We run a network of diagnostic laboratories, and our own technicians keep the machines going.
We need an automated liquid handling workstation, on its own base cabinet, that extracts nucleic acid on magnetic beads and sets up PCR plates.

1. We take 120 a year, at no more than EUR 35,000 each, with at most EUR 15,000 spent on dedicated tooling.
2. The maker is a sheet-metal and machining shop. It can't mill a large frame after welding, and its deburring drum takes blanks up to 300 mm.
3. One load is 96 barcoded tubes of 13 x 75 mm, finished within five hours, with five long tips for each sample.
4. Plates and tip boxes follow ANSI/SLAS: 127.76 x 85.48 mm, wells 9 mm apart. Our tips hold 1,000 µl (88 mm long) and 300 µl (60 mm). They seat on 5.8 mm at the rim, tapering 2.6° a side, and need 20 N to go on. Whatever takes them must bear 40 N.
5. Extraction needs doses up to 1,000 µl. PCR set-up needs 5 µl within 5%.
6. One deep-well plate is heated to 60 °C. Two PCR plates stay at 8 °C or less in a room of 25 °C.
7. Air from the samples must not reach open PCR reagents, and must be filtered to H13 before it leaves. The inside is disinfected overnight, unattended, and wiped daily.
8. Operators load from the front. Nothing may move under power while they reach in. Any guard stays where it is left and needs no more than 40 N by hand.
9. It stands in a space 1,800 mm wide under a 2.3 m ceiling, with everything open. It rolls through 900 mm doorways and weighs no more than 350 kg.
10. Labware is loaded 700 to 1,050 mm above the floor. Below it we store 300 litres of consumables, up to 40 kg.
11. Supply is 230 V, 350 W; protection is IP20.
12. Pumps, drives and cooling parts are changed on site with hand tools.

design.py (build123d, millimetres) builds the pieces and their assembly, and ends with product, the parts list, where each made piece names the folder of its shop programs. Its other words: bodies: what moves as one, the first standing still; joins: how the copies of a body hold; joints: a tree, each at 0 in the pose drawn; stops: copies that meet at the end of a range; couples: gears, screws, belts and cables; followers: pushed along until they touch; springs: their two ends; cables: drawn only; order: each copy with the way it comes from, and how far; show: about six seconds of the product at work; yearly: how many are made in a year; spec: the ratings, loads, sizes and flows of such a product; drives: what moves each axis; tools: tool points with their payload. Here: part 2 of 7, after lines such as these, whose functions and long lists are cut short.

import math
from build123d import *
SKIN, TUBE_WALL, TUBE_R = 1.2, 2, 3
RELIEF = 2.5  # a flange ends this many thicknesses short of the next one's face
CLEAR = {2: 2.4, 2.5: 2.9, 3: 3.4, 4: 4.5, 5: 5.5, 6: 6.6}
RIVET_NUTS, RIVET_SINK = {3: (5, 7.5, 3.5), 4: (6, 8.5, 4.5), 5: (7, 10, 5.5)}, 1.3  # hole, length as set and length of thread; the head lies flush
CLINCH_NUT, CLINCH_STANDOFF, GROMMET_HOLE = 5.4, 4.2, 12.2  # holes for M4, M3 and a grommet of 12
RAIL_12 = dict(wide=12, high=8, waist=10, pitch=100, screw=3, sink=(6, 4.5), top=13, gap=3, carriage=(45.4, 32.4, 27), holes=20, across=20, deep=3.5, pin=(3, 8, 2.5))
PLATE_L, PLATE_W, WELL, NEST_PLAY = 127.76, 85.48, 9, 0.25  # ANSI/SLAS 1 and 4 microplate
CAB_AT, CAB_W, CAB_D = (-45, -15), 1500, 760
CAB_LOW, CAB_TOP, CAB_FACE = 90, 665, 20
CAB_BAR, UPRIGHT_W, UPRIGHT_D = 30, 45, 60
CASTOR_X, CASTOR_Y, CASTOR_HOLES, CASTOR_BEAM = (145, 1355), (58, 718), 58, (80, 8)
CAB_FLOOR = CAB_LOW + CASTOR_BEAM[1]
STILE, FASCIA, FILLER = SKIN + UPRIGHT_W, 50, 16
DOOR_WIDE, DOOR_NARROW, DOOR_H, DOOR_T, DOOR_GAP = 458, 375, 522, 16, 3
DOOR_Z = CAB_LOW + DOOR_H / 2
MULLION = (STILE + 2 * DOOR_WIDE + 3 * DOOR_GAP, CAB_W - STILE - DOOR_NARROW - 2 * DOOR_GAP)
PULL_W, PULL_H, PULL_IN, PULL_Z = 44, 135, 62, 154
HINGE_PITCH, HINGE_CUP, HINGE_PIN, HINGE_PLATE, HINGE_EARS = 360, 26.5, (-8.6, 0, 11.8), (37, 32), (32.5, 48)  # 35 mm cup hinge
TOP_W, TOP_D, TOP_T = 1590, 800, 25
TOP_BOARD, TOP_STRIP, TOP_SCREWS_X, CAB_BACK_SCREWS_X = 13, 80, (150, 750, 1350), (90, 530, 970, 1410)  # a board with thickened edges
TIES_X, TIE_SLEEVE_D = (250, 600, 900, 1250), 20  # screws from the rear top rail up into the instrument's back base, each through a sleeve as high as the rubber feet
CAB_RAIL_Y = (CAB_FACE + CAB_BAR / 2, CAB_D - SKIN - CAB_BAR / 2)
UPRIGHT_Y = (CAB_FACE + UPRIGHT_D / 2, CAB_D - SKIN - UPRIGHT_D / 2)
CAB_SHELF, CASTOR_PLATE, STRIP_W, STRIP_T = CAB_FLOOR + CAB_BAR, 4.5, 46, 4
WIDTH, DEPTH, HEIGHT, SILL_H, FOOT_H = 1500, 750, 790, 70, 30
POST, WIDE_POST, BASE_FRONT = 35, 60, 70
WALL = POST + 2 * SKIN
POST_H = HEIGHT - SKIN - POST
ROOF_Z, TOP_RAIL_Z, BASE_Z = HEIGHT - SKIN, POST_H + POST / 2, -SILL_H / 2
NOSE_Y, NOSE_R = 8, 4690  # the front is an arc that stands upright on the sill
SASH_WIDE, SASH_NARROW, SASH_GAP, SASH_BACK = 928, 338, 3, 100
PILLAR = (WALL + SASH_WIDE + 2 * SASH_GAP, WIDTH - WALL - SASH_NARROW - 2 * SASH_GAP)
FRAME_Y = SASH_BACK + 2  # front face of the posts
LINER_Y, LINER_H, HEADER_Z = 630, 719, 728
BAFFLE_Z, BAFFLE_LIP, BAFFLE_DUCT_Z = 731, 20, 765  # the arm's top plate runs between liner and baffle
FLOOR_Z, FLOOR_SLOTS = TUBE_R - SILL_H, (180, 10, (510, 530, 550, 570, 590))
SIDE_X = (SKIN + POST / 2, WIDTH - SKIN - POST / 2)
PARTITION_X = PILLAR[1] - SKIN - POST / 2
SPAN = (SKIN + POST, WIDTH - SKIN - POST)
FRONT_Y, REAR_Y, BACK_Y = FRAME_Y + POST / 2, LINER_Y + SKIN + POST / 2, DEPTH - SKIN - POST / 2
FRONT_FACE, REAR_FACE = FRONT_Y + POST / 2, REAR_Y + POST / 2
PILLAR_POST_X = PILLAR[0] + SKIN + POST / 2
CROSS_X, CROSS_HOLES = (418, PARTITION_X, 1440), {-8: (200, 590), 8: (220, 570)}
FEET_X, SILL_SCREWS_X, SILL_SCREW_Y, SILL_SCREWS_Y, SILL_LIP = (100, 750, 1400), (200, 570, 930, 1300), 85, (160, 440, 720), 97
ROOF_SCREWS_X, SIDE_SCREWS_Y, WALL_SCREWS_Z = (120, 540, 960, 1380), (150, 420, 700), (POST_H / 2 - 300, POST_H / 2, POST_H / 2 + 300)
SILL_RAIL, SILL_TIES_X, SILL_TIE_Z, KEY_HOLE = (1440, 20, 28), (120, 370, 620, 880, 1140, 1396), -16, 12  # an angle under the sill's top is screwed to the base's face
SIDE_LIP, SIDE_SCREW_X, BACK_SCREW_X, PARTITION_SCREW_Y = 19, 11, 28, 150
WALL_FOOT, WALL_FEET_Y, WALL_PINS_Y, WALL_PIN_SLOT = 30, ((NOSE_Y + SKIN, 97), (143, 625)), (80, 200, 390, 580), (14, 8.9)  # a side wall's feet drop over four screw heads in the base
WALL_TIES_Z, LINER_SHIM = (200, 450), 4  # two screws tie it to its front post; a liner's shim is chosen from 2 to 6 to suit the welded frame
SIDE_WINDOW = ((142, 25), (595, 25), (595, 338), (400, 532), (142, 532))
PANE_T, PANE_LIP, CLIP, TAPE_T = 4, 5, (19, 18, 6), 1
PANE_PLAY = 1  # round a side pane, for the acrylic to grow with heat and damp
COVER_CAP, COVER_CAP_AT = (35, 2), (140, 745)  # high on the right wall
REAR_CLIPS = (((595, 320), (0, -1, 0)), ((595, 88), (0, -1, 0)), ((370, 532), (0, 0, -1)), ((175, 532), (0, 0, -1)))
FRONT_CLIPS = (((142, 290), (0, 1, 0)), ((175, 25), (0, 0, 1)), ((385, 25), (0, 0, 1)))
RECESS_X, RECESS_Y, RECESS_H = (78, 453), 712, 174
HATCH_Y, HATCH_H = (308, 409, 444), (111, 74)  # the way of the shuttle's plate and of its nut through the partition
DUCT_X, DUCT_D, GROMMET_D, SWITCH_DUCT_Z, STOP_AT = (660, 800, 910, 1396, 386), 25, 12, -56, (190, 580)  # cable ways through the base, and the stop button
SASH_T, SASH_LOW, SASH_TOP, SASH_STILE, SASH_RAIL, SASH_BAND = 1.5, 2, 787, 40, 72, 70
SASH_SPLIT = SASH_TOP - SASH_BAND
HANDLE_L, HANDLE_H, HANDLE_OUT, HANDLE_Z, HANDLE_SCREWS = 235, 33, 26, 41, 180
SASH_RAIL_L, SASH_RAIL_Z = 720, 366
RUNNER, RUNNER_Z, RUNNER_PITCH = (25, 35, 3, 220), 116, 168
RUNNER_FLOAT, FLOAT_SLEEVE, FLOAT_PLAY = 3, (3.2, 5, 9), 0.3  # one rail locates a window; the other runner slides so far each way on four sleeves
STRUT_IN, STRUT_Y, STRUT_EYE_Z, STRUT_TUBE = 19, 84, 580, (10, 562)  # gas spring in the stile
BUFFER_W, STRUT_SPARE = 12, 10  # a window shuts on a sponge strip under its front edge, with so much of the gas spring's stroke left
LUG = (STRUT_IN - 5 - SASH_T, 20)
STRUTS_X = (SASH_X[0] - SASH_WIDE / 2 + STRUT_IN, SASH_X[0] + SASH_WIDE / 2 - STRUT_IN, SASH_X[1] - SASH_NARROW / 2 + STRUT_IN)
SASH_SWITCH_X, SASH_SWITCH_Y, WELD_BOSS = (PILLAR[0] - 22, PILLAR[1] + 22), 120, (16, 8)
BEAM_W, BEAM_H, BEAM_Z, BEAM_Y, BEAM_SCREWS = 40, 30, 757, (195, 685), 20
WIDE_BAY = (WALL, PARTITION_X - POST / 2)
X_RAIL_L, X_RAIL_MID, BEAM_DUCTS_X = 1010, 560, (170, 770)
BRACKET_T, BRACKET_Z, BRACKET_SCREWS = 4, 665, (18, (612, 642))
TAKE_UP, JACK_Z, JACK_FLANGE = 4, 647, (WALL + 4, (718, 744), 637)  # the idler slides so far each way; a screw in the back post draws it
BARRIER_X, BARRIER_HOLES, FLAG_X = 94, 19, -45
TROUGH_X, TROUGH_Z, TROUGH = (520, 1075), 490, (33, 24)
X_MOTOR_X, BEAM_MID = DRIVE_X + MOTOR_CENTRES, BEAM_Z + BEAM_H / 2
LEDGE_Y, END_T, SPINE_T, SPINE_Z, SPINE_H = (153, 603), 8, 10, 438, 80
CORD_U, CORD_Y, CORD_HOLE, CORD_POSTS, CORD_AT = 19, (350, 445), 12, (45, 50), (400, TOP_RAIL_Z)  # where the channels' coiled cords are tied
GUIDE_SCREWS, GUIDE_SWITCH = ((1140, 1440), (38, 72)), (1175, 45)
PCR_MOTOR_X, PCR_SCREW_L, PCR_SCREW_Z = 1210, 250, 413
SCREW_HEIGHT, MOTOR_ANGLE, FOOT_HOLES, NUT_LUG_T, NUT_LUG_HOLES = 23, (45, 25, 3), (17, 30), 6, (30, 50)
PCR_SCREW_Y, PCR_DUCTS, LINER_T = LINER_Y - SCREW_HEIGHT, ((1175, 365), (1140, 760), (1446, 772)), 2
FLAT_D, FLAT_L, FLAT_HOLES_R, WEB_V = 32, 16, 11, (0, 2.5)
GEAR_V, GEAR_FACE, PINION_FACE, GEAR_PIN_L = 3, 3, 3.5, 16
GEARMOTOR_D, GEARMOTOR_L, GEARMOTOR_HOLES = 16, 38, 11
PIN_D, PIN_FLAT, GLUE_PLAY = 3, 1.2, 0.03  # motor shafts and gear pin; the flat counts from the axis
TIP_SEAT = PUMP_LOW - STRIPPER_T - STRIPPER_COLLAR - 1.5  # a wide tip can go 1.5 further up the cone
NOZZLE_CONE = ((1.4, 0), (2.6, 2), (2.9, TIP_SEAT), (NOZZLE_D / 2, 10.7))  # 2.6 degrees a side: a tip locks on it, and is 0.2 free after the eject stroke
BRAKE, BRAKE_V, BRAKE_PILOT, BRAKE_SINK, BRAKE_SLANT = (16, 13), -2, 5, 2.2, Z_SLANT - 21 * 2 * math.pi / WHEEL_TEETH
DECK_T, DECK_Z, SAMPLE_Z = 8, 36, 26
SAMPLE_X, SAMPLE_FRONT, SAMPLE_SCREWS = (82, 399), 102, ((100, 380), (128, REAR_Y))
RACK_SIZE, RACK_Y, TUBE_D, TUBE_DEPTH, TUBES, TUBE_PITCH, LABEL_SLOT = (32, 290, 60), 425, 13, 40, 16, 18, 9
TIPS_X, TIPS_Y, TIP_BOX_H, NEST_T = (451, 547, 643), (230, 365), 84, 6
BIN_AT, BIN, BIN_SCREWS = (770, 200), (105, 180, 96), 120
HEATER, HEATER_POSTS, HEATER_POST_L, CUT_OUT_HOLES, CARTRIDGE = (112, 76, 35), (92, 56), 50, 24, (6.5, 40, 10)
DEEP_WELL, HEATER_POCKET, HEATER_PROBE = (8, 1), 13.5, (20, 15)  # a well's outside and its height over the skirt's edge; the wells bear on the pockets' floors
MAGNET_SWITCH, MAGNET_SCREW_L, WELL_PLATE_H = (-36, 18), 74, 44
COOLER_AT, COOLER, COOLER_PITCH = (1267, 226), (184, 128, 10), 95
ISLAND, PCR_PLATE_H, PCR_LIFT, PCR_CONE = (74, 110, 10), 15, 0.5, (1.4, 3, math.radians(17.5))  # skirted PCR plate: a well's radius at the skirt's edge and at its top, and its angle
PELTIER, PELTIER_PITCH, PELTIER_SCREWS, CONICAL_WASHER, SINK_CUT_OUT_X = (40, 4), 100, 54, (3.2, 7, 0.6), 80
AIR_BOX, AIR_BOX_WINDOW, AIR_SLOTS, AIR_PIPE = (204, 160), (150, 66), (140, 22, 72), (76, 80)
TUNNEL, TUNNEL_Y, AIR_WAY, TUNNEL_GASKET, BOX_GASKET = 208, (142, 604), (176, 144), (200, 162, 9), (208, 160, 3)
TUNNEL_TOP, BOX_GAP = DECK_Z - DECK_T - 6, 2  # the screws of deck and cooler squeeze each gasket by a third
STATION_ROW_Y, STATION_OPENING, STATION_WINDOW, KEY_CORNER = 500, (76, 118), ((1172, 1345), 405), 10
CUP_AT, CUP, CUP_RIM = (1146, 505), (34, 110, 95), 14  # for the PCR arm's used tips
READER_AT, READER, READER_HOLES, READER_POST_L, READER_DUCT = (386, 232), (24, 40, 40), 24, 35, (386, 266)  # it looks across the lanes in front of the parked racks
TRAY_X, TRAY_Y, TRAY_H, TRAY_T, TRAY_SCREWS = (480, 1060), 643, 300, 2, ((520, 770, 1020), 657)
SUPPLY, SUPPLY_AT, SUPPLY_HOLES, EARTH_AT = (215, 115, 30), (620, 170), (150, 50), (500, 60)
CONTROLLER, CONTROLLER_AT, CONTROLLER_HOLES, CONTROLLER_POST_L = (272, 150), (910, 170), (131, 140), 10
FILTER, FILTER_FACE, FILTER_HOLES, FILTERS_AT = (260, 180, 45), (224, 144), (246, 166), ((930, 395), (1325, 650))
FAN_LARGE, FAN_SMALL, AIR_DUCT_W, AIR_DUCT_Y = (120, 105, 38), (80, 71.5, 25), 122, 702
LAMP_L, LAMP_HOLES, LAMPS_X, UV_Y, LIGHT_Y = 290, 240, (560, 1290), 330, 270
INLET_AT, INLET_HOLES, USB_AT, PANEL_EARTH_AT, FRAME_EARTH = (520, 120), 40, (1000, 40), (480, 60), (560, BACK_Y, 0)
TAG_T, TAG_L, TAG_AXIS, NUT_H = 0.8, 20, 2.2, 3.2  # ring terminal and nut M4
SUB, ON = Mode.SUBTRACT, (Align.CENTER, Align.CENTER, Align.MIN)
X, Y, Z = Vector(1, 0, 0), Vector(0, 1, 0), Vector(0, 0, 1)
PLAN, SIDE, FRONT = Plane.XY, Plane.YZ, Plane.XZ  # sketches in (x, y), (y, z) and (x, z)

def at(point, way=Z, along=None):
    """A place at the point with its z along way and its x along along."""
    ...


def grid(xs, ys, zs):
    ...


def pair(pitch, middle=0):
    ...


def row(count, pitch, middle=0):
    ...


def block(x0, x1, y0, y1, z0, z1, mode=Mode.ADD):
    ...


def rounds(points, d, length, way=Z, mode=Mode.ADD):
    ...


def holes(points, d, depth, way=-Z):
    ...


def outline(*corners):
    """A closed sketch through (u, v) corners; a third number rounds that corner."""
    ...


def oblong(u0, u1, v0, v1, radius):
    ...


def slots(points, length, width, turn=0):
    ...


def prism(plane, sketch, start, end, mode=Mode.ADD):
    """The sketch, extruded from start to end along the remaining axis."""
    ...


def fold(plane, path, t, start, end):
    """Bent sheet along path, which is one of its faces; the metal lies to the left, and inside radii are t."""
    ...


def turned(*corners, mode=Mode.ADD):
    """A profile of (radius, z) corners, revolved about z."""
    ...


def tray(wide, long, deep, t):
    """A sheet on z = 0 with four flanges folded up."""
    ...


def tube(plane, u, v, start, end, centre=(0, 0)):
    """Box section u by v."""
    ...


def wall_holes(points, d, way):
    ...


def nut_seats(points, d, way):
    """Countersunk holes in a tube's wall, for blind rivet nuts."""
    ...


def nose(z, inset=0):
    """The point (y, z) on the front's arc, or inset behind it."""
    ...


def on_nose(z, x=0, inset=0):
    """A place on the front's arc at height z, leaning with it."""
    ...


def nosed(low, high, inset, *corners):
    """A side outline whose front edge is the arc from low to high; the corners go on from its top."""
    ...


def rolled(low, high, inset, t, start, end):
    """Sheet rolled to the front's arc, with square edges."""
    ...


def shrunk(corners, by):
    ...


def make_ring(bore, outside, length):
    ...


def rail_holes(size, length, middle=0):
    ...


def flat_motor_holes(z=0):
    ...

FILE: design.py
def make_flat_stator():
    """Flat brushless motor: the flange's face on z = 0, the rotor's bell below it."""
    with BuildPart() as stator:
        turned((1.52, 2), (5, 2), (5, 0), (FLAT_D / 2, 0), (FLAT_D / 2, -4), (13.5, -4), (13.5, 1.2 - FLAT_L), (1.52, 1.2 - FLAT_L))
        holes(flat_motor_holes(), 2, 3.5)
    return stator.part


def make_flat_rotor():
    with BuildPart() as rotor:
        turned((0, 6.2), (1.2, 6.2), (1.5, 5.9), (1.5, 1 - FLAT_L), (13.8, 1 - FLAT_L), (13.8, -5), (FLAT_D / 2, -5), (FLAT_D / 2, -FLAT_L, 0.8), (0, -FLAT_L))
        block(PIN_FLAT, PIN_D, -PIN_D, PIN_D, GEAR_V - WEB_V[0] - 0.1, 7, SUB)
    return rotor.part


def make_brake_case():
    """Sealed spring-applied brake: its face on z = 0, the body below."""
    (d, long), pilot = BRAKE, BRAKE_PILOT / 2
    with BuildPart() as case:
        turned((1.52, 1.5), (pilot, 1.5), (pilot, 0), (d / 2, 0), (d / 2, -long, 0.5), (0, -long), (0, 2 - long), (1.52, 2 - long))
        holes(grid(0, pair(GEARMOTOR_HOLES), 0), 2, 4)
    return case.part


def make_brake_shaft():
    r, low, top = PIN_D / 2, 2.1 - BRAKE[1], GEAR_V + GEAR_FACE + 0.2 - BRAKE_V
    with BuildPart() as shaft:
        turned((0, low), (r, low), (r, top - 0.3), (r - 0.3, top), (0, top))
        block(PIN_FLAT, PIN_D, -PIN_D, PIN_D, GEAR_V - BRAKE_V - 0.1, top, SUB)
    return shaft.part


def make_o_ring(bore, cord):
    with BuildPart() as ring:
        Torus((bore + cord) / 2, cord / 2)
    return ring.part


def make_tip(length):
    """Disposable tip; the nozzle's end is z = 0."""
    end, seat = TIP_SEAT - length, [(r - 0.02, z) for r, z in NOZZLE_CONE[1:3]]
    with BuildPart() as tip:
        turned((3.8, TIP_SEAT), (3.8, 1), (3.2, 1), (2.9, 0.55 * end), (0.6, end), (0.3, end), (2.4, 0.55 * end), *seat)
    return tip.part


def wells(z, x=0, y=0, across=False):
    """The 96 wells of a plate that lies along x, or across it."""
    return grid(row(8 if across else 12, WELL, x), row(12 if across else 8, WELL, y), z)


def magnet_places(z):
    return grid(row(6, 2 * WELL), row(4, 2 * WELL), z)


def make_tip_box():
    with BuildPart() as box:
        prism(PLAN, oblong(*pair(PLATE_W), *pair(PLATE_L), 4), 0, TIP_BOX_H)
        prism(PLAN, oblong(*pair(PLATE_W - 3), *pair(PLATE_L - 3), 3), 0, TIP_BOX_H - 3, SUB)
        holes(wells(TIP_BOX_H, across=True), 6.6, 3)
    return box.part


def make_tip_tray():
    """Tray of short tips that hangs by its rim."""
    with BuildPart() as tray:
        prism(PLAN, oblong(*pair(PLATE_W), *pair(PLATE_L), 4), 0, 8)
        prism(PLAN, oblong(*pair(STATION_OPENING[0] - 0.5), *pair(STATION_OPENING[1] - 0.5), 4), -6, 0)
        holes(wells(8, across=True), 6.6, 14)
    return tray.part


def skirt(high, across=False):
    """A microplate's frame and top."""
    sides = (PLATE_W, PLATE_L) if across else (PLATE_L, PLATE_W)
    prism(PLAN, oblong(*pair(sides[0]), *pair(sides[1]), 3), 0, high)
    prism(PLAN, oblong(*pair(sides[0] - 2.4), *pair(sides[1] - 2.4), 2), 0, high - 1, SUB)


def make_well_plate():
    d, low = DEEP_WELL
    with BuildPart() as well:
        turned((0, low), (1, low), (d / 2, low + 3), (d / 2, WELL_PLATE_H), (0, WELL_PLATE_H))
    with BuildPart() as plate:
        skirt(WELL_PLATE_H)
        with Locations(*wells(0)):
            add(well.part)
        holes(wells(WELL_PLATE_H), d - 1, WELL_PLATE_H - low - 3)
    return plate.part


def make_trough():
    with BuildPart() as trough:
        prism(PLAN, oblong(*pair(PLATE_L), *pair(PLATE_W), 3), 0, WELL_PLATE_H)
        for x in row(4, 3 * WELL):
            prism(PLAN, oblong(*pair(25, x), *pair(76), 3), 2, WELL_PLATE_H, SUB)
    return trough.part


def pcr_cone(z):
    """A well's outer radius at a height over the skirt's edge."""
    return PCR_CONE[0] + z * math.tan(PCR_CONE[2] / 2)


def make_pcr_plate():
    r, wall = PCR_CONE[1], 0.25
    knee = (r - PCR_CONE[0]) / math.tan(PCR_CONE[2] / 2)
    with BuildPart() as well:
        turned((0, 0.5), (pcr_cone(0.5), 0.5), (r, knee), (r, PCR_PLATE_H), (r - wall, PCR_PLATE_H), (r - wall, knee), (pcr_cone(1) - wall, 1), (0, 1))
    with BuildPart() as plate:
        skirt(PCR_PLATE_H, True)
        holes(wells(PCR_PLATE_H, across=True), 2 * r, 1)
        with Locations(*wells(0, across=True)):
            add(well.part)
    return plate.part


def make_sample_tube():
    with BuildPart() as vial:
        turned((0, 0), (TUBE_D / 2, 0, 5), (TUBE_D / 2, 75), (TUBE_D / 2 - 1, 75), (TUBE_D / 2 - 1, 1, 4), (0, 1))
    return vial.part


def make_bin_liner():
    wide, long, high = BIN
    with BuildPart() as liner:
        prism(PLAN, oblong(*pair(wide + 8), *pair(long + 8), 6), high, high + 4)
        prism(PLAN, oblong(*pair(wide - 4), *pair(long - 4), 8), 6, high)
        prism(PLAN, oblong(*pair(wide - 6), *pair(long - 6), 7), 7, high + 4, SUB)
    return liner.part


def make_tip_cup():
    wide, long, deep = CUP
    with BuildPart() as cup:
        prism(PLAN, oblong(*pair(wide + 8), *pair(long + 8), 6), 0, 2)
        prism(PLAN, oblong(*pair(wide - 1), *pair(long - 1), 4), -deep, CUP_RIM)
        prism(PLAN, oblong(*pair(wide + 3), *pair(long + 5), 6), CUP_RIM - 2, CUP_RIM)  # a bead for the fingers
        prism(PLAN, oblong(*pair(wide - 3), *pair(long - 3), 3), 1 - deep, CUP_RIM, SUB)
    return cup.part


def make_cut_out():
    """Half-inch disc thermostat, its cap on z = 0."""
    with BuildPart() as switch:
        prism(PLAN, slots([(0, 0)], CUT_OUT_HOLES + 7, 8), 0, 1)
        rounds([(0, 0, 0)], 16, 10)
        holes(grid(pair(CUT_OUT_HOLES), 0, 1), CLEAR[3], 1)
        for y in pair(8):
            block(-2.4, 2.4, y - 0.4, y + 0.4, 10, 17)
    return switch.part


def make_peltier():
    with BuildPart() as element:
        Box(PELTIER[0], PELTIER[0], PELTIER[1], align=ON)
    return element.part


def make_fan(side, pitch, deep):
    """Axial fan, its outlet face on z = 0. Frame and rotor are one piece here"""
    with BuildPart() as fan:
        prism(PLAN, oblong(*pair(side), *pair(side), 5), 0, deep)
        holes([(0, 0, deep)], side - 4, deep)
        holes(grid(pair(pitch), pair(pitch), deep), 4.3, deep)
        rounds([(0, 0, 0)], 0.36 * side, deep - 1)
        with PolarLocations(0.33 * side, 4):
            Box(0.33 * side, 4, 3, align=ON)
        with Locations((0, 0, 0.56 * deep)), PolarLocations(0.31 * side, 7):
            Box(0.3 * side, 0.2 * side, 1.2, rotation=(35, 0, 0))
    return fan.part


def make_filter():
    """Its gasket lies on z = 0; its back is a plenum that takes the fan. The pleats are left out"""
    wide, high, deep = FILTER
    with BuildPart() as cassette:
        Box(wide, high, deep, align=ON)
        block(*pair(FILTER_FACE[0]), *pair(FILTER_FACE[1]), 0, 3, SUB)
        holes([(0, 0, deep)], FAN_LARGE[0] - 4, 10)
        holes(grid(pair(FILTER_HOLES[0]), pair(FILTER_HOLES[1]), 0), 4, 10, Z)
        holes(grid(pair(FAN_LARGE[1]), pair(FAN_LARGE[1]), deep), 4, 10)
    return cassette.part


def make_cooler_gasket():
    """Closed-cell foam, as it is squeezed round the elements; it keeps damp air from them."""
    with BuildPart() as gasket:
        prism(PLAN, oblong(*pair(COOLER[0]), *pair(COOLER[1]), 3), 0, PELTIER[1] - SKIN)
        prism(PLAN, oblong(*pair(AIR_BOX_WINDOW[0]), *pair(AIR_BOX_WINDOW[1]), 4), 0, PELTIER[1], SUB)
        block(0, COOLER[0], *pair(3), 0, PELTIER[1], SUB)  # for the leads
    return gasket.part


def make_frame_gasket(size, opening):
    """A frame of closed-cell foam, at its free thickness."""
    long, wide, high = size
    with BuildPart() as gasket:
        prism(PLAN, oblong(*pair(long), *pair(wide), 2), 0, high)
        prism(PLAN, oblong(*pair(opening[0]), *pair(opening[1]), 6), 0, high, SUB)
    return gasket.part


def make_uv_lamp():
    with BuildPart() as lamp:
        block(*pair(LAMP_L), *pair(24), -12, 0)
        for x in pair(LAMP_L - 12):
            block(*pair(12, x), *pair(20), -30, -12)
        rounds([(6 - LAMP_L / 2, 0, -21)], 16, LAMP_L - 12, X)
        holes(grid(pair(LAMP_HOLES), 0, 0), 4, 9)
    return lamp.part


def make_light_bar():
    with BuildPart() as bar:
        prism(SIDE, outline((-12, 0), (12, 0), (12, -18, 8), (-12, -18, 8)), *pair(LAMP_L))
        holes(grid(pair(LAMP_HOLES), 0, 0), 4, 9)
    return bar.part


def make_reader():
    """It looks along -x."""
    deep, wide, high = READER
    with BuildPart() as reader:
        prism(PLAN, oblong(*pair(deep), *pair(wide), 3), 0, high)
        prism(SIDE, oblong(*pair(wide - 12), *pair(high - 12, high / 2), 3), -deep / 2, 1 - deep / 2, SUB)
        holes(grid(0, pair(READER_HOLES), 0), 3, 8, Z)
    return reader.part


def make_supply():
    long, wide, high = SUPPLY
    with BuildPart() as supply:
        Box(long, wide, high, align=ON)
        block(long / 2 - 17, long / 2, *pair(wide - 4), 12, high, SUB)
        holes(grid(long / 2 - 9, row(9, 9.5), 12), 6, 2)  # terminals
        holes([(-45, 0, high)], 58, 2)  # fan
        holes(grid(pair(SUPPLY_HOLES[0]), pair(SUPPLY_HOLES[1]), 0), 4, 4.5, Z)
    return supply.part


def make_inlet():
    """IEC 60320 C14 inlet with fuse and switch; its flange seats on z = 0."""
    with BuildPart() as inlet:
        block(*pair(31), *pair(51.5), 0, 3)
        prism(PLAN, slots([(0, 0)], INLET_HOLES + 10, 12), 0, 3)
        block(*pair(27), *pair(47), -24, 0)
        block(*pair(24), *pair(16, -13.5), -14, 3, SUB)
        block(*pair(19), *pair(13, 14), 3, 7)
        holes(grid(pair(INLET_HOLES), 0, 3), 3.4, 3)
    return inlet.part


def make_panel_socket():
    """USB socket with an M16 barrel; its collar seats on z = 0."""
    with BuildPart() as body:
        turned((0, 3), (11, 3), (11, 0), (8, 0), (8, -24), (0, -24))
        block(-4.2, 4.2, -4, 4, -9, 3, SUB)
    return body.part


def make_stop_button():
    """Body and latching head are one piece here"""
    with BuildPart() as button:
        turned((0, 27), (15, 27, 5), (15, 13), (6, 13), (6, 5), (10, 5), (10, 0), (8, 0), (8, -10), (7, -10), (7, -30), (0, -30))
    return button.part


def make_nut(d, flats, high):
    with BuildSketch() as hexagon:
        RegularPolygon(flats / 2, 6, major_radius=False)
        Circle(d / 2, mode=SUB)
    with BuildPart() as nut:
        prism(PLAN, hexagon.sketch, 0, high)
    return nut.part


def make_rivet_nut(d):
    """Countersunk blind rivet nut, as set in a tube's wall, whose face is z = 0."""
    hole, long, thread = RIVET_NUTS[d]
    r, collar, neck, fold_end = hole / 2, 0.675 * hole, d / 2 + 0.35, -TUBE_WALL - 1
    with BuildPart() as nut:
        turned((neck, 0), (r + RIVET_SINK, 0), (r, -RIVET_SINK), (r, -TUBE_WALL), (collar, -TUBE_WALL), (collar, fold_end), (r, fold_end), (r, -long), (d / 2, -long), (d / 2, thread - long), (neck, thread - long))
    return nut.part


def make_clinch_nut():
    with BuildPart() as nut:
        turned((2, 2), (3.95, 2), (3.95, 0), (CLINCH_NUT / 2, 0), (CLINCH_NUT / 2, -0.9), (2, -0.9))
    return nut.part


def make_sleeve(hole, wall, long=POST + 4):
    """Plastic tube that lines a cable's way through a post, base or plate, and stands out at each end."""
    return make_ring(hole - 2 * wall, hole - 0.1, long)


def make_ring_terminal():
    with BuildPart() as terminal:
        prism(PLAN, slots([(4, 0)], 16, 8), 0, TAG_T)
        rounds([(TAG_L, 0, TAG_AXIS)], 2 * TAG_AXIS, 10, -X)
        holes([(0, 0, TAG_T)], 4.3, TAG_T)
    return terminal.part


def make_bumper():
    with BuildPart() as bumper:
        turned((0, 0), (5, 0), (4.2, DOOR_T - CAB_FACE), (0, DOOR_T - CAB_FACE))
    return bumper.part


def make_cover_cap():
    r, high = COVER_CAP[0] / 2, COVER_CAP[1]
    with BuildPart() as cap:
        turned((0, 0), (r, 0), (r, high, 1.5), (0, high))
    return cap.part


def make_grommet():
    """The wall lies from z = 0 down to its thickness."""
    bore, flange, lip, wall = 8, 16, 2, TUBE_WALL
    with BuildPart() as grommet:
        with Locations((0, 0, lip / 2), (0, 0, -wall - lip / 2)):
            Cylinder(flange / 2, lip)
        fillet(grommet.edges(), 0.4 * lip)
        rounds([(0, 0, 0)], GROMMET_D, wall, -Z)
        holes([(0, 0, lip)], bore, wall + 2 * lip)
        fillet(grommet.edges().filter_by(GeomType.CIRCLE).filter_by(lambda edge: abs(edge.radius - bore / 2) < 0.01), 0.2 * lip)
    return grommet.part


def make_stud():
    with BuildPart() as stud:
        Cylinder(2, 12, align=ON)
    return stud.part


# ---------------------------------------------------------------- cabinet
def hinge_holes(x, y):
    return grid(x, y, [z + dz for z in pair(HINGE_PITCH, DOOR_Z) for dz in pair(HINGE_PLATE[1])])


def upright(low, high):
    """Both its side faces have nut seats for the hinge plates."""
    tube(PLAN, UPRIGHT_W, UPRIGHT_D, low, high)
    for side in (-1, 1):
        nut_seats(hinge_holes(side * UPRIGHT_W / 2, DOOR_T + HINGE_PLATE[0] - UPRIGHT_Y[0]), 4, -side * X)


def make_corner_upright():
    with BuildPart() as post:
        upright(CAB_FLOOR, CAB_TOP)
    return post.part


def make_middle_upright():
    with BuildPart() as post:
        upright(CAB_SHELF + SKIN, CAB_TOP - CAB_BAR)
    return post.part


def cabinet_rail():
    tube(SIDE, CAB_BAR, CAB_BAR, STILE, CAB_W - STILE)
    nut_seats(grid(CAB_BACK_SCREWS_X, CAB_BAR / 2, 0), 4, -Y)


def make_cabinet_bottom_rail():
    with BuildPart() as rail:
        cabinet_rail()
    return rail.part


def make_cabinet_top_rail():
    with BuildPart() as rail:
        cabinet_rail()
        wall_holes(grid(TOP_SCREWS_X + TIES_X, 0, CAB_BAR / 2), CLEAR[5], -Z)
        wall_holes(grid(TOP_SCREWS_X + TIES_X, 0, -CAB_BAR / 2), 10, Z)  # way in for screw and key
    return rail.part


def make_cabinet_cross_rail():
    with BuildPart() as rail:
        tube(FRONT, CAB_BAR, CAB_BAR, UPRIGHT_Y[0] + UPRIGHT_D / 2, UPRIGHT_Y[1] - UPRIGHT_D / 2)
    return rail.part


def castor_holes(x, z):
    return grid(pair(CASTOR_HOLES, x), [y for middle in CASTOR_Y for y in pair(CASTOR_HOLES, middle)], z)


def make_castor_beam():
    with BuildPart() as beam:
        block(*pair(CASTOR_BEAM[0]), CAB_FACE, CAB_D - SKIN, CAB_LOW, CAB_FLOOR)
        holes(castor_holes(0, CAB_FLOOR), 6, CASTOR_BEAM[1])
    return beam.part


def make_cabinet_floor():
    with BuildPart() as panel:
        block(STILE, CAB_W - STILE, CAB_FACE, CAB_D - SKIN, 0, SKIN)
        block(SKIN, CAB_W - SKIN, CAB_FACE + UPRIGHT_D, CAB_D - SKIN - UPRIGHT_D, 0, SKIN)
    return panel.part


def make_cabinet_side():
    with BuildPart() as panel:
        block(0, SKIN, CAB_FACE, CAB_D, CAB_LOW, CAB_TOP)
    return panel.part


def cabinet_back_holes():
    return grid(CAB_BACK_SCREWS_X, CAB_D, (CAB_FLOOR + CAB_BAR / 2, CAB_TOP - CAB_BAR / 2))


def make_cabinet_back():
    with BuildPart() as panel:
        block(SKIN + 0.5, CAB_W - SKIN - 0.5, CAB_D - SKIN, CAB_D, CAB_LOW, CAB_TOP - 0.5)
        holes(cabinet_back_holes(), CLEAR[4], SKIN, -Y)
    return panel.part


def facing(plane, wide, start, end):
    """A channel of the cabinet's face frame, its face on y = 0."""
    path = [(0, CAB_FACE), (0, 0), (wide, 0), (wide, CAB_FACE)]
    fold(plane, path if plane is PLAN else [p[::-1] for p in path[::-1]], SKIN, start, end)


def make_stile():
    with BuildPart() as stile:
        facing(PLAN, STILE, CAB_LOW, CAB_TOP)
    return stile.part


def make_mullion():
    with BuildPart() as mullion:
        facing(PLAN, MULLION[1] - MULLION[0], CAB_LOW, CAB_TOP)
    return mullion.part


def make_wide_fascia():
    with BuildPart() as fascia:
        facing(SIDE, FASCIA, STILE, MULLION[0])
    return fascia.part


def make_narrow_fascia():
    with BuildPart() as fascia:
        facing(SIDE, FASCIA, MULLION[1] + FILLER, CAB_W - STILE)
    return fascia.part


def make_fascia_filler():
    with BuildPart() as filler:
        facing(SIDE, FASCIA, MULLION[1], MULLION[1] + FILLER)
    return filler.part


def door(wide, hinge):
    """A door as seen from inside; hinge is the side, in x, that it hangs by."""
    tray(wide, DOOR_H, DOOR_T, SKIN)
    prism(PLAN, oblong(*pair(PULL_W - 9.6, hinge * (PULL_IN - wide / 2)), *pair(PULL_H - 9.6, PULL_Z), 10.2), 0, SKIN, SUB)


def make_left_door():
    with BuildPart() as leaf:
        door(DOOR_WIDE, 1)
    return leaf.part


def make_middle_door():
    with BuildPart() as leaf:
        door(DOOR_WIDE, -1)
    return leaf.part


def make_right_door():
    with BuildPart() as leaf:
        door(DOOR_NARROW, -1)
    return leaf.part


def make_hinge_strip():
    """Laid out like the hinges: x from the door's back, z from the upright's face."""
    edge = DOOR_GAP + SKIN
    with BuildPart() as strip:
        block(-STRIP_T, 0, *pair(DOOR_H - 2 * SKIN), edge, edge + STRIP_W)
        for y in pair(HINGE_PITCH):
            holes([(0, y, HINGE_CUP)], 35.2, STRIP_T, -X)
            holes(grid(0, pair(HINGE_EARS[1], y), HINGE_EARS[0]), 4, STRIP_T, -X)
    return strip.part


def tie_holes(z):
    return grid([x - CAB_W / 2 for x in TIES_X], CAB_RAIL_Y[1] - CAB_D / 2, z)


def make_worktop():
    with BuildPart() as top:
        block(*pair(TOP_W), *pair(TOP_D), TOP_T - TOP_BOARD, TOP_T)
        holes(tie_holes(TOP_T), CLEAR[5], TOP_BOARD)
    return top.part


def make_front_edge_strip():
    with BuildPart() as strip:
        block(*pair(TOP_W), -TOP_D / 2, TOP_STRIP - TOP_D / 2, 0, TOP_T - TOP_BOARD)
        holes(grid([x - CAB_W / 2 for x in TOP_SCREWS_X], CAB_RAIL_Y[0] - CAB_D / 2, 0), 5, TOP_T - TOP_BOARD, Z)
    return strip.part


def make_rear_edge_strip():
    with BuildPart() as strip:
        block(*pair(TOP_W), TOP_D / 2 - TOP_STRIP, TOP_D / 2, 0, TOP_T - TOP_BOARD)
        holes(grid([x - CAB_W / 2 for x in TOP_SCREWS_X], CAB_RAIL_Y[1] - CAB_D / 2, 0), 5, TOP_T - TOP_BOARD, Z)
        holes(tie_holes(0), CLEAR[5], TOP_T - TOP_BOARD, Z)
    return strip.part


def make_end_edge_strip():
    with BuildPart() as strip:
        block(*pair(TOP_STRIP), *pair(TOP_D - 2 * TOP_STRIP), 0, TOP_T - TOP_BOARD)
    return strip.part


# ---------------------------------------------------------------- frame of the instrument
def sill_ties(y):
    return grid(SILL_TIES_X, y, SILL_TIE_Z)


def cabinet_ties(z):
    """The screws that tie the instrument to the cabinet, in the instrument's sizes."""
    return grid([CAB_AT[0] + x for x in TIES_X], CAB_AT[1] + CAB_RAIL_Y[1], z)


def make_front_base():
    front = FRONT_FACE - BASE_FRONT
    with BuildPart() as base:
        tube(SIDE, BASE_FRONT, SILL_H, SKIN, WIDTH - SKIN, (front + BASE_FRONT / 2, BASE_Z))
        nut_seats(grid(STRUTS_X, STRUT_Y, 0) + grid(SIDE_X, WALL_PINS_Y[0], 0), 5, -Z)
        wall_holes(sill_ties(front), CLEAR[4], Y)
        wall_holes(sill_ties(FRONT_FACE), KEY_HOLE, -Y)
        nut_seats(grid(SAMPLE_SCREWS[0], SAMPLE_SCREWS[1][0], 0) + apron_holes(0), 4, -Z)
        wall_holes(grid(SASH_SWITCH_X, SASH_SWITCH_Y, 0), WELD_BOSS[0], -Z)
        wall_holes(grid(SASH_SWITCH_X, FRONT_FACE, SWITCH_DUCT_Z), GROMMET_HOLE, -Y)
        nut_seats(grid(SILL_SCREWS_X, SILL_SCREW_Y, -SILL_H), 4, Z)
        nut_seats(grid(FEET_X, FRONT_Y, -SILL_H), 5, Z)
    return base.part


def make_middle_base():
    with BuildPart() as base:
        tube(SIDE, POST, SILL_H, *SPAN, (REAR_Y, BASE_Z))
        nut_seats(grid(SAMPLE_SCREWS[0], REAR_Y, 0) + grid(*TRAY_SCREWS, 0), 4, -Z)
        holes(grid(DUCT_X, REAR_FACE, BASE_Z), DUCT_D, POST, -Y)
    return base.part


def make_back_base():
    with BuildPart() as base:
        tube(SIDE, POST, SILL_H, *SPAN, (BACK_Y, BASE_Z))
        nut_seats(grid(FEET_X, BACK_Y, -SILL_H) + cabinet_ties(-SILL_H), 5, Z)
        nut_seats(grid(ROOF_SCREWS_X, DEPTH - SKIN, BASE_Z), 4, -Y)
        nut_seats([FRAME_EARTH], 4, -Z)
    return base.part


def make_side_base():
    with BuildPart() as base:
        tube(FRONT, POST, SILL_H, FRONT_FACE, DEPTH - SKIN, (0, BASE_Z))
        nut_seats(grid(0, SILL_SCREWS_Y, -SILL_H), 4, Z)
        nut_seats(grid(0, WALL_PINS_Y[1:], 0), 5, -Z)
    return base.part


def cross_holes(x, z, sides=(-1, 1)):
    return [(x + dx, y, z) for dx, ys in CROSS_HOLES.items() for y in ys if math.copysign(1, dx) in sides]


def make_cross_base():
    with BuildPart() as base:
        tube(FRONT, POST, SILL_H, FRONT_FACE, REAR_FACE - POST, (0, BASE_Z))
        nut_seats(cross_holes(0, 0), 4, -Z)
    return base.part


def sash_rail_holes(x, y=FRONT_Y):
    return grid(x, y, rail_holes(RAIL_12, SASH_RAIL_L, SASH_RAIL_Z))


def window_post():
    tube(PLAN, POST, POST, 0, POST_H)
    nut_seats(sash_rail_holes(POST / 2, 0), 3, -X)


def make_front_post():
    """It serves left and right; the face that looks back takes the side wall's ties."""
    with BuildPart() as post:
        window_post()
        for side in (-1, 1):
            nut_seats(grid(0, side * POST / 2, WALL_TIES_Z), 4, -side * Y)
    return post.part


def make_pillar_post():
    with BuildPart() as post:
        window_post()
    return post.part

def make_partition_post():
    with BuildPart() as post:
        tube(PLAN, POST, WIDE_POST, 0, POST_H, (0, FRAME_Y + WIDE_POST / 2))
        nut_seats(sash_rail_holes(POST / 2), 3, -X)
        nut_seats(grid(POST / 2, PARTITION_SCREW_Y, WALL_SCREWS_Z), 4, -X)
    return post.part


def bracket_holes(x, y):
    return grid(pair(BRACKET_SCREWS[0], x), y, BRACKET_SCREWS[1])


def make_rear_post():
    with BuildPart() as post:
        tube(PLAN, POST, POST, 0, POST_H)
        for side in (-1, 1):
            nut_seats(grid(side * POST / 2, 0, WALL_SCREWS_Z), 4, -side * X)
        nut_seats(bracket_holes(0, POST / 2), 4, -Y)
        holes([(0, POST / 2, STOP_AT[1])], GROMMET_D, POST, -Y)
    return post.part


def make_back_post():
    with BuildPart() as post:
        tube(PLAN, POST, POST, *pair(POST_H))
        nut_seats(grid((SIDE_SCREW_X - SIDE_X[0], BACK_SCREW_X - SIDE_X[0]), POST / 2, [z - POST_H / 2 for z in WALL_SCREWS_Z]), 4, -Y)
        nut_seats([(POST / 2, 0, JACK_Z - POST_H / 2)], 4, -X)
    return post.part


def beam_holes(x):
    return grid(x, [y for middle in BEAM_Y for y in pair(BEAM_SCREWS, middle)], BEAM_MID)


def beam_seats(side):
    """Screw holes in the wall at which the beams end, and key holes in the other."""
    wall_holes(beam_holes(side * POST / 2), CLEAR[6], -side * X)
    wall_holes(beam_holes(-side * POST / 2), KEY_HOLE, side * X)


def side_top_rail():
    """It ends short of the bend in the side wall's rear lip."""
    tube(FRONT, POST, POST, FRAME_Y, DEPTH - 2 * SKIN, (0, TOP_RAIL_Z))
    nut_seats(grid(0, SIDE_SCREWS_Y, ROOF_Z), 4, -Z)


def make_left_top_rail():
    with BuildPart() as rail:
        side_top_rail()
        beam_seats(1)
    return rail.part


def make_right_top_rail():
    with BuildPart() as rail:
        side_top_rail()
    return rail.part


def make_middle_top_rail():
    with BuildPart() as rail:
        tube(FRONT, POST, POST, FRONT_FACE, BACK_Y - POST / 2, (0, TOP_RAIL_Z))
        beam_seats(-1)
        nut_seats([(POST / 2, *CORD_AT)], 4, -X)
    return rail.part


def make_long_top_rail():
    with BuildPart() as rail:
        tube(SIDE, POST, POST, *SPAN, (0, TOP_RAIL_Z))
        nut_seats(grid(ROOF_SCREWS_X, 0, ROOF_Z), 4, -Z)
        nut_seats(grid(ROOF_SCREWS_X, POST / 2, TOP_RAIL_Z), 4, -Y)
    return rail.part


def make_pillar_back():
    with BuildPart() as panel:
        block(PILLAR_POST_X + POST / 2, PARTITION_X - POST / 2, *pair(SKIN, FRONT_FACE - 2 * TUBE_R), 0, POST_H)
    return panel.part


def floor_sheet(left, right, front=FRONT_FACE, back=REAR_FACE - POST):
    """It is welded in all round, and makes a tight pan with the base's tubes."""
    block(left, right, front, back, FLOOR_Z, FLOOR_Z + SKIN)


def make_left_floor():
    with BuildPart() as floor:
        floor_sheet(SPAN[0], CROSS_X[0] - POST / 2)
    return floor.part


def make_middle_floor():
    with BuildPart() as floor:
        floor_sheet(CROSS_X[0] + POST / 2, CROSS_X[1] - POST / 2)
    return floor.part


def make_right_floor():
    long, wide, places = FLOOR_SLOTS
    with BuildPart() as floor:
        floor_sheet(CROSS_X[1] + POST / 2, CROSS_X[2] - POST / 2)
        holes([(*COOLER_AT, FLOOR_Z)], AIR_PIPE[1] + 4, SKIN, Z)
        prism(PLAN, slots([(COOLER_AT[0], y) for y in places], long, wide), FLOOR_Z, FLOOR_Z + SKIN, SUB)  # the cooler's air comes in here, inside its tunnel
    return floor.part


def make_air_tunnel():
    """Drawn open side up; in place it is turned over about x. Its corners are welded shut with its rim."""
    front, back = TUNNEL_Y
    with BuildPart() as tunnel:
        tray(TUNNEL, back - front, TUNNEL_TOP - FLOOR_Z - SKIN, SKIN)
        prism(PLAN, air_way(0, (front + back) / 2 - COOLER_AT[1]), 0, SKIN, SUB)
    return tunnel.part


def air_way(x, y):
    return oblong(*pair(AIR_WAY[0], x), *pair(AIR_WAY[1], y), 6)


def make_rear_floor():
    with BuildPart() as floor:
        floor_sheet(*SPAN, REAR_FACE, BACK_Y - POST / 2)
    return floor.part


def make_recess_floor():
    with BuildPart() as floor:
        block(RECESS_X[0] - 5, RECESS_X[1] + 5, REAR_FACE - 8, BACK_Y - POST / 2 + 8, 0, SKIN)
    return floor.part


def make_front_sill():
    """Screwed to the base's underside and, by its rail, to the face, it makes a closed box with it. A bead of silicone fills the seam on top."""
    low = -SILL_H - SKIN
    with BuildPart() as sill:
        fold(SIDE, [(FRONT_FACE - BASE_FRONT, 0), (0, 0), (0, low), (SILL_LIP, low)], SKIN, SKIN, WIDTH - SKIN)
        holes(grid(SILL_SCREWS_X, SILL_SCREW_Y, low), CLEAR[4], SKIN, Z)
    return sill.part


def make_sill_rail():
    """It is spot welded under the sill's top, every 60."""
    (long, wide, deep), face = SILL_RAIL, FRONT_FACE - BASE_FRONT
    with BuildPart() as rail:
        fold(SIDE, [(face, -deep), (face, -SKIN), (face - wide, -SKIN)], SKIN, *pair(long, WIDTH / 2))
        holes(sill_ties(face), CLINCH_NUT, SKIN, -Y)
    return rail.part


def make_left_sill():
    low, lip = -SILL_H - SKIN, FRONT_FACE + 3
    with BuildPart() as sill:
        block(0, SKIN, 0, lip, low, 0)
        fold(FRONT, [(0, 0), (0, low), (30, low)], SKIN, lip, DEPTH)
        block(0, SKIN, lip - 2, lip, low, low + RELIEF * SKIN, SUB)
        holes(grid(SIDE_X[0], SILL_SCREWS_Y, low), CLEAR[4], SKIN, Z)
    return sill.part


def make_right_sill():
    return mirror(make_left_sill(), SIDE)


# ---------------------------------------------------------------- covers
def side_skin():
    low, top, back = RELIEF * SKIN, HEIGHT - RELIEF * SKIN, DEPTH - RELIEF * SKIN
    with BuildPart() as skin:
        prism(SIDE, nosed(low, top, 0, (back, top), (back, low)), 0, SKIN)
        for (start, end), onward in zip(WALL_FEET_Y, (WALL_FEET_Y[1][0] - SKIN, back)):
            fold(FRONT, [(0, low), (0, 0), (WALL_FOOT, 0)], SKIN, start, end)
            block(0, SKIN, end + SKIN, onward, 0, low)  # at the posts it runs straight down to the sill
        prism(PLAN, slots([(SIDE_X[0], y) for y in WALL_PINS_Y], *WALL_PIN_SLOT, 90), 0, SKIN, SUB)
        fold(FRONT, [(WALL, HEIGHT), (0, HEIGHT), (0, top)], SKIN, nose(top)[0], back)
        fold(PLAN, [(SIDE_LIP, DEPTH), (0, DEPTH), (0, back)], SKIN, 0, top)
        prism(SIDE, shrunk(SIDE_WINDOW, PANE_LIP), 0, SKIN, SUB)
        holes(grid(SIDE_X[0], SIDE_SCREWS_Y, HEIGHT), CLEAR[4], SKIN)
        holes(grid(SIDE_SCREW_X, DEPTH, WALL_SCREWS_Z), CLEAR[4], SKIN, -Y)
    return skin.part


def make_left_skin():
    with BuildPart() as skin:
        add(side_skin())
        holes([(0, *STOP_AT)], 16.2, SKIN, X)
    return skin.part


def make_right_skin():
    return mirror(side_skin(), SIDE)


def make_wall_nose():
    with BuildPart() as strip:
        rolled(0, HEIGHT - 2 * SKIN, 0, SKIN, *pair(WALL - SKIN))
    return strip.part


def reveal(path, seats):
    """A strip round the side window, between the two skins."""
    fold(SIDE, path, SKIN, *pair(POST))
    for (y, z), way in seats:
        holes([(0, y, z)], 2.2, SKIN, -Vector(way))


def make_front_reveal():
    low, rear, _, _, top = SIDE_WINDOW
    with BuildPart() as strip:
        reveal([rear, low, top], FRONT_CLIPS)
        holes(grid(0, low[0], WALL_TIES_Z), CLEAR[4], SKIN, -Y)
    return strip.part


def make_rear_reveal():
    with BuildPart() as strip:
        reveal(SIDE_WINDOW[:0:-1], REAR_CLIPS)
    return strip.part


def make_side_pane():
    with BuildPart() as pane:
        prism(SIDE, shrunk(SIDE_WINDOW, PANE_PLAY), *pair(PANE_T))
    return pane.part


def make_side_tape():
    """Foam tape that bonds a side pane to the skin's lip all round; its five strips are one piece here"""
    with BuildPart() as tape:
        prism(SIDE, shrunk(SIDE_WINDOW, PANE_PLAY), *pair(TAPE_T))
        prism(SIDE, shrunk(SIDE_WINDOW, PANE_LIP), *pair(TAPE_T), SUB)
    return tape.part


def make_pane_clip():
    """Its screw is the origin; the end at -x presses the pane."""
    reach = POST / 2 - TAPE_T - PANE_T
    with BuildPart() as clip:
        prism(PLAN, oblong(-reach, CLIP[0] - reach, *pair(CLIP[1]), 2), 0, CLIP[2])
        holes([(0, 0, CLIP[2])], 3.2, CLIP[2])
    return clip.part


def make_inner_skin():
    with BuildPart() as skin:
        prism(SIDE, nosed(0, ROOF_Z, SKIN, (FRAME_Y, ROOF_Z), (FRAME_Y, POST_H), (REAR_FACE, POST_H), (REAR_FACE, 0)), *pair(SKIN))
        prism(SIDE, outline(*[(y, z, SKIN) for y, z in SIDE_WINDOW]), *pair(SKIN), SUB)
        holes(sash_rail_holes(-SKIN / 2), CLEAR[3], SKIN, X)
        holes(grid(-SKIN / 2, REAR_Y, WALL_SCREWS_Z), CLEAR[4], SKIN, X)
    return skin.part


def make_pillar_cheek():
    step = FRAME_Y - SKIN
    with BuildPart() as cheek:
        prism(SIDE, nosed(0, ROOF_Z, 0, (step, ROOF_Z), (step, HEADER_Z), (FRONT_FACE, HEADER_Z), (FRONT_FACE, 0)), *pair(SKIN))
        holes(sash_rail_holes(-SKIN / 2), CLEAR[3], SKIN, X)
    return cheek.part


def make_pillar_nose():
    with BuildPart() as strip:
        rolled(0, ROOF_Z, 0, SKIN, PILLAR[0] + SKIN, PILLAR[1] - SKIN)
    return strip.part


def make_pillar_cap():
    with BuildPart() as cap:
        block(*PILLAR, nose(ROOF_Z)[0], FRAME_Y - SKIN, ROOF_Z, HEIGHT)
    return cap.part


def make_partition():
    with BuildPart() as wall:
        block(PILLAR[1] - SKIN, PILLAR[1], FRONT_FACE, REAR_FACE, DECK_Z, POST_H + 2 * TUBE_R)
        (front, step, back), (high, low) = HATCH_Y, HATCH_H
        prism(SIDE, outline((front, 0), (back, 0), (back, low, 4), (step, low, 4), (step, high, 4), (front, high, 4)), PILLAR[1] - SKIN, PILLAR[1], SUB)
        holes(grid(PILLAR[1], (PARTITION_SCREW_Y, REAR_Y), WALL_SCREWS_Z), CLEAR[4], SKIN, -X)
    return wall.part


def filter_holes(x, y, z):
    return grid(pair(FILTER_HOLES[0], x), y, pair(FILTER_HOLES[1], z))


def grille(x, z, start, end, columns=1, rows=10, long=90):
    prism(FRONT, slots([(u, v) for u in row(columns, long + 8, x) for v in row(rows, 9, z)], long, 5), start, end, SUB)


def liner(left, right, high, t, vent):
    """The chamber's rear wall, between two posts, with the grille of its filter."""
    fold(PLAN, [(left, REAR_FACE), (left, LINER_Y), (right, LINER_Y), (right, REAR_FACE)], t, 0, high)
    holes(grid(left, REAR_Y, WALL_SCREWS_Z), CLEAR[4], right - left, X)
    grille(*vent, LINER_Y, LINER_Y + t, 2, 16, FILTER_FACE[0] / 2 - 4)
    holes(filter_holes(vent[0], LINER_Y, vent[1]), CLEAR[4], t, Y)


def make_wide_liner():
    with BuildPart() as wall:
        liner(WIDE_BAY[0], WIDE_BAY[1] - LINER_SHIM, LINER_H, SKIN, FILTERS_AT[0])
        block(*RECESS_X, LINER_Y, LINER_Y + SKIN, 0, RECESS_H, SUB)
    return wall.part


def guide_holes(y):
    return grid(GUIDE_SCREWS[0], y, [SPINE_Z + w for w in GUIDE_SCREWS[1]])


def pcr_bracket_holes(y):
    return grid(PCR_MOTOR_X + FOOT_HOLES[0], y, pair(FOOT_HOLES[1], PCR_SCREW_Z))


def make_narrow_liner():
    with BuildPart() as wall:
        liner(PILLAR[1] + LINER_SHIM, WIDTH - WALL, ROOF_Z - 2, LINER_T, FILTERS_AT[1])
        holes(guide_holes(LINER_Y), CLEAR[4], LINER_T, Y)
        holes(pcr_bracket_holes(LINER_Y), CLINCH_NUT, LINER_T, Y)
        holes([(x, LINER_Y, z) for x, z in (*PCR_DUCTS, (GUIDE_SWITCH[0], SPINE_Z + GUIDE_SWITCH[1]))], GROMMET_HOLE, LINER_T, Y)
    return wall.part


def liner_shim(high):
    """It fills what is left between a liner and the partition's rear post."""
    block(0, LINER_SHIM, LINER_Y + LINER_T, REAR_FACE, 0, high)
    holes(grid(0, REAR_Y, WALL_SCREWS_Z), CLEAR[4], LINER_SHIM, X)


def make_wide_liner_shim():
    with BuildPart() as shim:
        liner_shim(LINER_H)
    return shim.part


def make_narrow_liner_shim():
    with BuildPart() as shim:
        liner_shim(ROOF_Z - 2)
    return shim.part


def make_recess():
    (left, right), front, back, top = RECESS_X, LINER_Y + SKIN, RECESS_Y + SKIN, RECESS_H + SKIN
    short = (RELIEF - 1) * SKIN
    with BuildPart() as box:
        fold(PLAN, [(right + SKIN, front), (right + SKIN, back), (left - SKIN, back), (left - SKIN, front)], SKIN, SKIN, RECESS_H - short)
        fold(SIDE, [(back, SKIN), (back, top), (front, top)], SKIN, left + short, right - short)
    return box.part


def make_chain_trough():
    front, (wide, high) = LINER_Y + SKIN, TROUGH
    with BuildPart() as trough:
        fold(SIDE, [(front, TROUGH_Z + high), (front, TROUGH_Z), (front + wide, TROUGH_Z), (front + wide, TROUGH_Z + high)], SKIN, *TROUGH_X)
    return trough.part


def lamp_holes(z):
    return grid([x for middle in LAMPS_X for x in pair(LAMP_HOLES, middle)], (LIGHT_Y, UV_Y), z)


def make_roof():
    front = FRAME_Y - SKIN
    with BuildPart() as roof:
        fold(SIDE, [(DEPTH, HEIGHT), (front, HEIGHT), (front, HEADER_Z)], SKIN, WALL, WIDTH - WALL)
        holes(grid(ROOF_SCREWS_X, (FRONT_Y, BACK_Y), HEIGHT) + lamp_holes(HEIGHT), CLEAR[4], SKIN)
    return roof.part


def make_baffle():
    """It hangs from the roof over the wide liner, and closes the bay down to the arm's way."""
    with BuildPart() as baffle:
        fold(SIDE, [(LINER_Y + BAFFLE_LIP, ROOF_Z), (LINER_Y, ROOF_Z), (LINER_Y, BAFFLE_Z)], SKIN, WIDE_BAY[0] + 0.5, WIDE_BAY[1] - LINER_SHIM)
        holes(grid(BEAM_DUCTS_X, LINER_Y, BAFFLE_DUCT_Z), GROMMET_D, SKIN, Y)
    return baffle.part


def back_holes(y):
    return grid((BACK_SCREW_X, WIDTH - BACK_SCREW_X), y, WALL_SCREWS_Z) + grid(ROOF_SCREWS_X, y, (BASE_Z, TOP_RAIL_Z))


def make_back_panel():
    inside = DEPTH - SKIN
    with BuildPart() as panel:
        block(SIDE_LIP, WIDTH - SIDE_LIP, inside, DEPTH, 0, ROOF_Z)
        block(SKIN + 0.5, WIDTH - SKIN - 0.5, inside, DEPTH, 2 - SILL_H, 0)
        holes(back_holes(DEPTH), CLEAR[4], SKIN, -Y)
        for x, z in (*FILTERS_AT, (SUPPLY_AT[0] + 30, SUPPLY_AT[1]), CONTROLLER_AT):
            grille(x, z, inside, DEPTH)
        block(*pair(27.4, INLET_AT[0]), inside, DEPTH, *pair(47.4, INLET_AT[1]), SUB)
        holes(grid(pair(INLET_HOLES, INLET_AT[0]), DEPTH, INLET_AT[1]), CLEAR[3], SKIN, -Y)
        holes([(USB_AT[0], DEPTH, USB_AT[1])], 16.2, SKIN, -Y)
        holes([(PANEL_EARTH_AT[0], DEPTH, PANEL_EARTH_AT[1])], 4, SKIN, -Y)
    return panel.part


def make_air_duct_half():
    """Two of them stand on the back panel round each filter's fan, so that its air passes the grille."""
    half = AIR_DUCT_W / 2
    with BuildPart() as duct:
        fold(FRONT, [(-half, 0), (-half, half), (half, half), (half, 0)], SKIN, AIR_DUCT_Y, DEPTH - SKIN)
    return duct.part


# ---------------------------------------------------------------- windows, as they stand when shut
def sash_face(wide):
    rolled(SASH_LOW, SASH_SPLIT, 0, SASH_T, *pair(wide - 2 * SASH_T))
    prism(FRONT, oblong(*pair(wide - 2 * SASH_STILE), SASH_LOW + SASH_RAIL, HEIGHT, 3), 0, SASH_BACK, SUB)
    for x in pair(HANDLE_SCREWS):
        with Locations(on_nose(HANDLE_Z, x) * Rot(-90, 0, 0)):
            Cylinder(CLEAR[4] / 2, 4 * SASH_T, mode=SUB)


def make_wide_window_face():
    with BuildPart() as face:
        sash_face(SASH_WIDE)
    return face.part


def make_narrow_window_face():
    with BuildPart() as face:
        sash_face(SASH_NARROW)
    return face.part


def make_left_window_cheek():
    bend = SASH_BACK - 3 * SASH_T
    with BuildPart() as cheek:
        prism(SIDE, nosed(SASH_LOW, SASH_SPLIT, 0, (bend, SASH_SPLIT), (bend, SASH_LOW)), 0, SASH_T)
        fold(PLAN, [(SASH_STILE, SASH_BACK), (0, SASH_BACK), (0, bend)], SASH_T, SASH_LOW, SASH_SPLIT)
    return cheek.part


def make_right_window_cheek():
    return mirror(make_left_window_cheek(), SIDE)


def sash_bottom(wide):
    fold(SIDE, [(NOSE_Y + SASH_T, SASH_LOW), (STRUT_Y - 14, SASH_LOW), (STRUT_Y - 14, SASH_LOW + 20)], SASH_T, *pair(wide - 2 * SASH_T))


def make_wide_window_bottom():
    with BuildPart() as bottom:
        sash_bottom(SASH_WIDE)
    return bottom.part


def make_narrow_window_bottom():
    with BuildPart() as bottom:
        sash_bottom(SASH_NARROW)
    return bottom.part


def make_window_buffer(wide):
    """Sponge strip that lands on the sill."""
    with BuildPart() as strip:
        block(*pair(wide - 2 * SASH_T), NOSE_Y + SASH_T, NOSE_Y + SASH_T + BUFFER_W, 0, SASH_LOW)
    return strip.part


def sash_cap(wide):
    fold(SIDE, [(SASH_BACK, SASH_TOP), nose(SASH_TOP), nose(SASH_SPLIT)], SASH_T, *pair(wide - 2 * SASH_T))


def make_wide_window_cap():
    with BuildPart() as cap:
        sash_cap(SASH_WIDE)
    return cap.part


def make_narrow_window_cap():
    with BuildPart() as cap:
        sash_cap(SASH_NARROW)
    return cap.part


def make_window_cap_end():
    with BuildPart() as end:
        prism(SIDE, outline(nose(SASH_SPLIT), (SASH_BACK, SASH_SPLIT), (SASH_BACK, SASH_TOP), (*nose(SASH_TOP), 2 * SASH_T)), *pair(SASH_T))
    return end.part


def sash_pane(wide, inset=SASH_T + TAPE_T, t=PANE_T):
    rolled(SASH_LOW + SASH_RAIL - 12, SASH_TOP - 12, inset, t, *pair(wide - 2 * SASH_STILE + 24))


def make_glazing_tape(wide):
    """Foam tape that bonds a pane to its frame and lets it grow; its four strips are one piece here"""
    with BuildPart() as tape:
        sash_pane(wide, SASH_T, TAPE_T)
        block(*pair(wide - 2 * SASH_STILE), 0, SASH_BACK, SASH_LOW + SASH_RAIL, SASH_TOP - 24, SUB)
    return tape.part


def make_wide_pane():
    with BuildPart() as pane:
        sash_pane(SASH_WIDE)
    return pane.part


def make_narrow_pane():
    with BuildPart() as pane:
        sash_pane(SASH_NARROW)
    return pane.part


def handle_profile():
    top, out = HANDLE_H / 2, -HANDLE_OUT
    return [(0, -top), (0, top), (out, top, 2), (out, 5 - top, 1.5), (out + 4, 5 - top, 1.5), (out + 4, top - 5, 3), (-8, top - 5, 3), (-8, -top, 1)]


def make_window_handle():
    """An extruded pull, open below; its back lies on y = 0."""
    with BuildPart() as handle:
        prism(SIDE, outline(*handle_profile()), *pair(HANDLE_L))
        holes(grid(pair(HANDLE_SCREWS), 0, 0), 4, 8, -Y)
    return handle.part


def runner_holes(x):
    return grid(x, pair(RAIL_12["holes"], FRONT_Y - SASH_BACK), [z for middle in pair(RUNNER_PITCH) for z in pair(RAIL_12["holes"], middle)])


def float_holes(x):
    places = diagonal(pair(RAIL_12["holes"], FRONT_Y - SASH_BACK), pair(RAIL_12["holes"], RUNNER_PITCH / 2), 1)
    return [(x, y, end * z) for y, z in places for end in (-1, 1)]


def runner(places, d):
    """An angle: one leg is welded to the window's back, the other faces two carriages."""
    wide, deep, t, long = RUNNER
    prism(PLAN, outline((0, 0), (wide, 0), (wide, t), (t, t), (t, deep), (0, deep)), *pair(long))
    holes(places, d, t, X)


def make_window_runner():
    with BuildPart() as angle:
        runner(runner_holes(0), CLEAR[3])
    return angle.part


def make_floating_runner():
    """It slides on sleeves that are screwed to the carriages, so the width between the posts puts no load on them."""
    with BuildPart() as angle:
        runner(float_holes(0), FLOAT_SLEEVE[1] + FLOAT_PLAY)
    return angle.part


def make_spring_lug():
    with BuildPart() as lug:
        Cylinder(LUG[1] / 2, LUG[0], align=ON)
        holes([(0, 0, LUG[0])], 6, LUG[0])
    return lug.part


# ---------------------------------------------------------------- X axis of the sample arm
def barrier_holes(y):
    return grid(pair(BARRIER_HOLES, BARRIER_X), y, BEAM_Z + 8)


def x_rail_place():
    return at((X_RAIL_MID, 0, BEAM_Z), -Z)
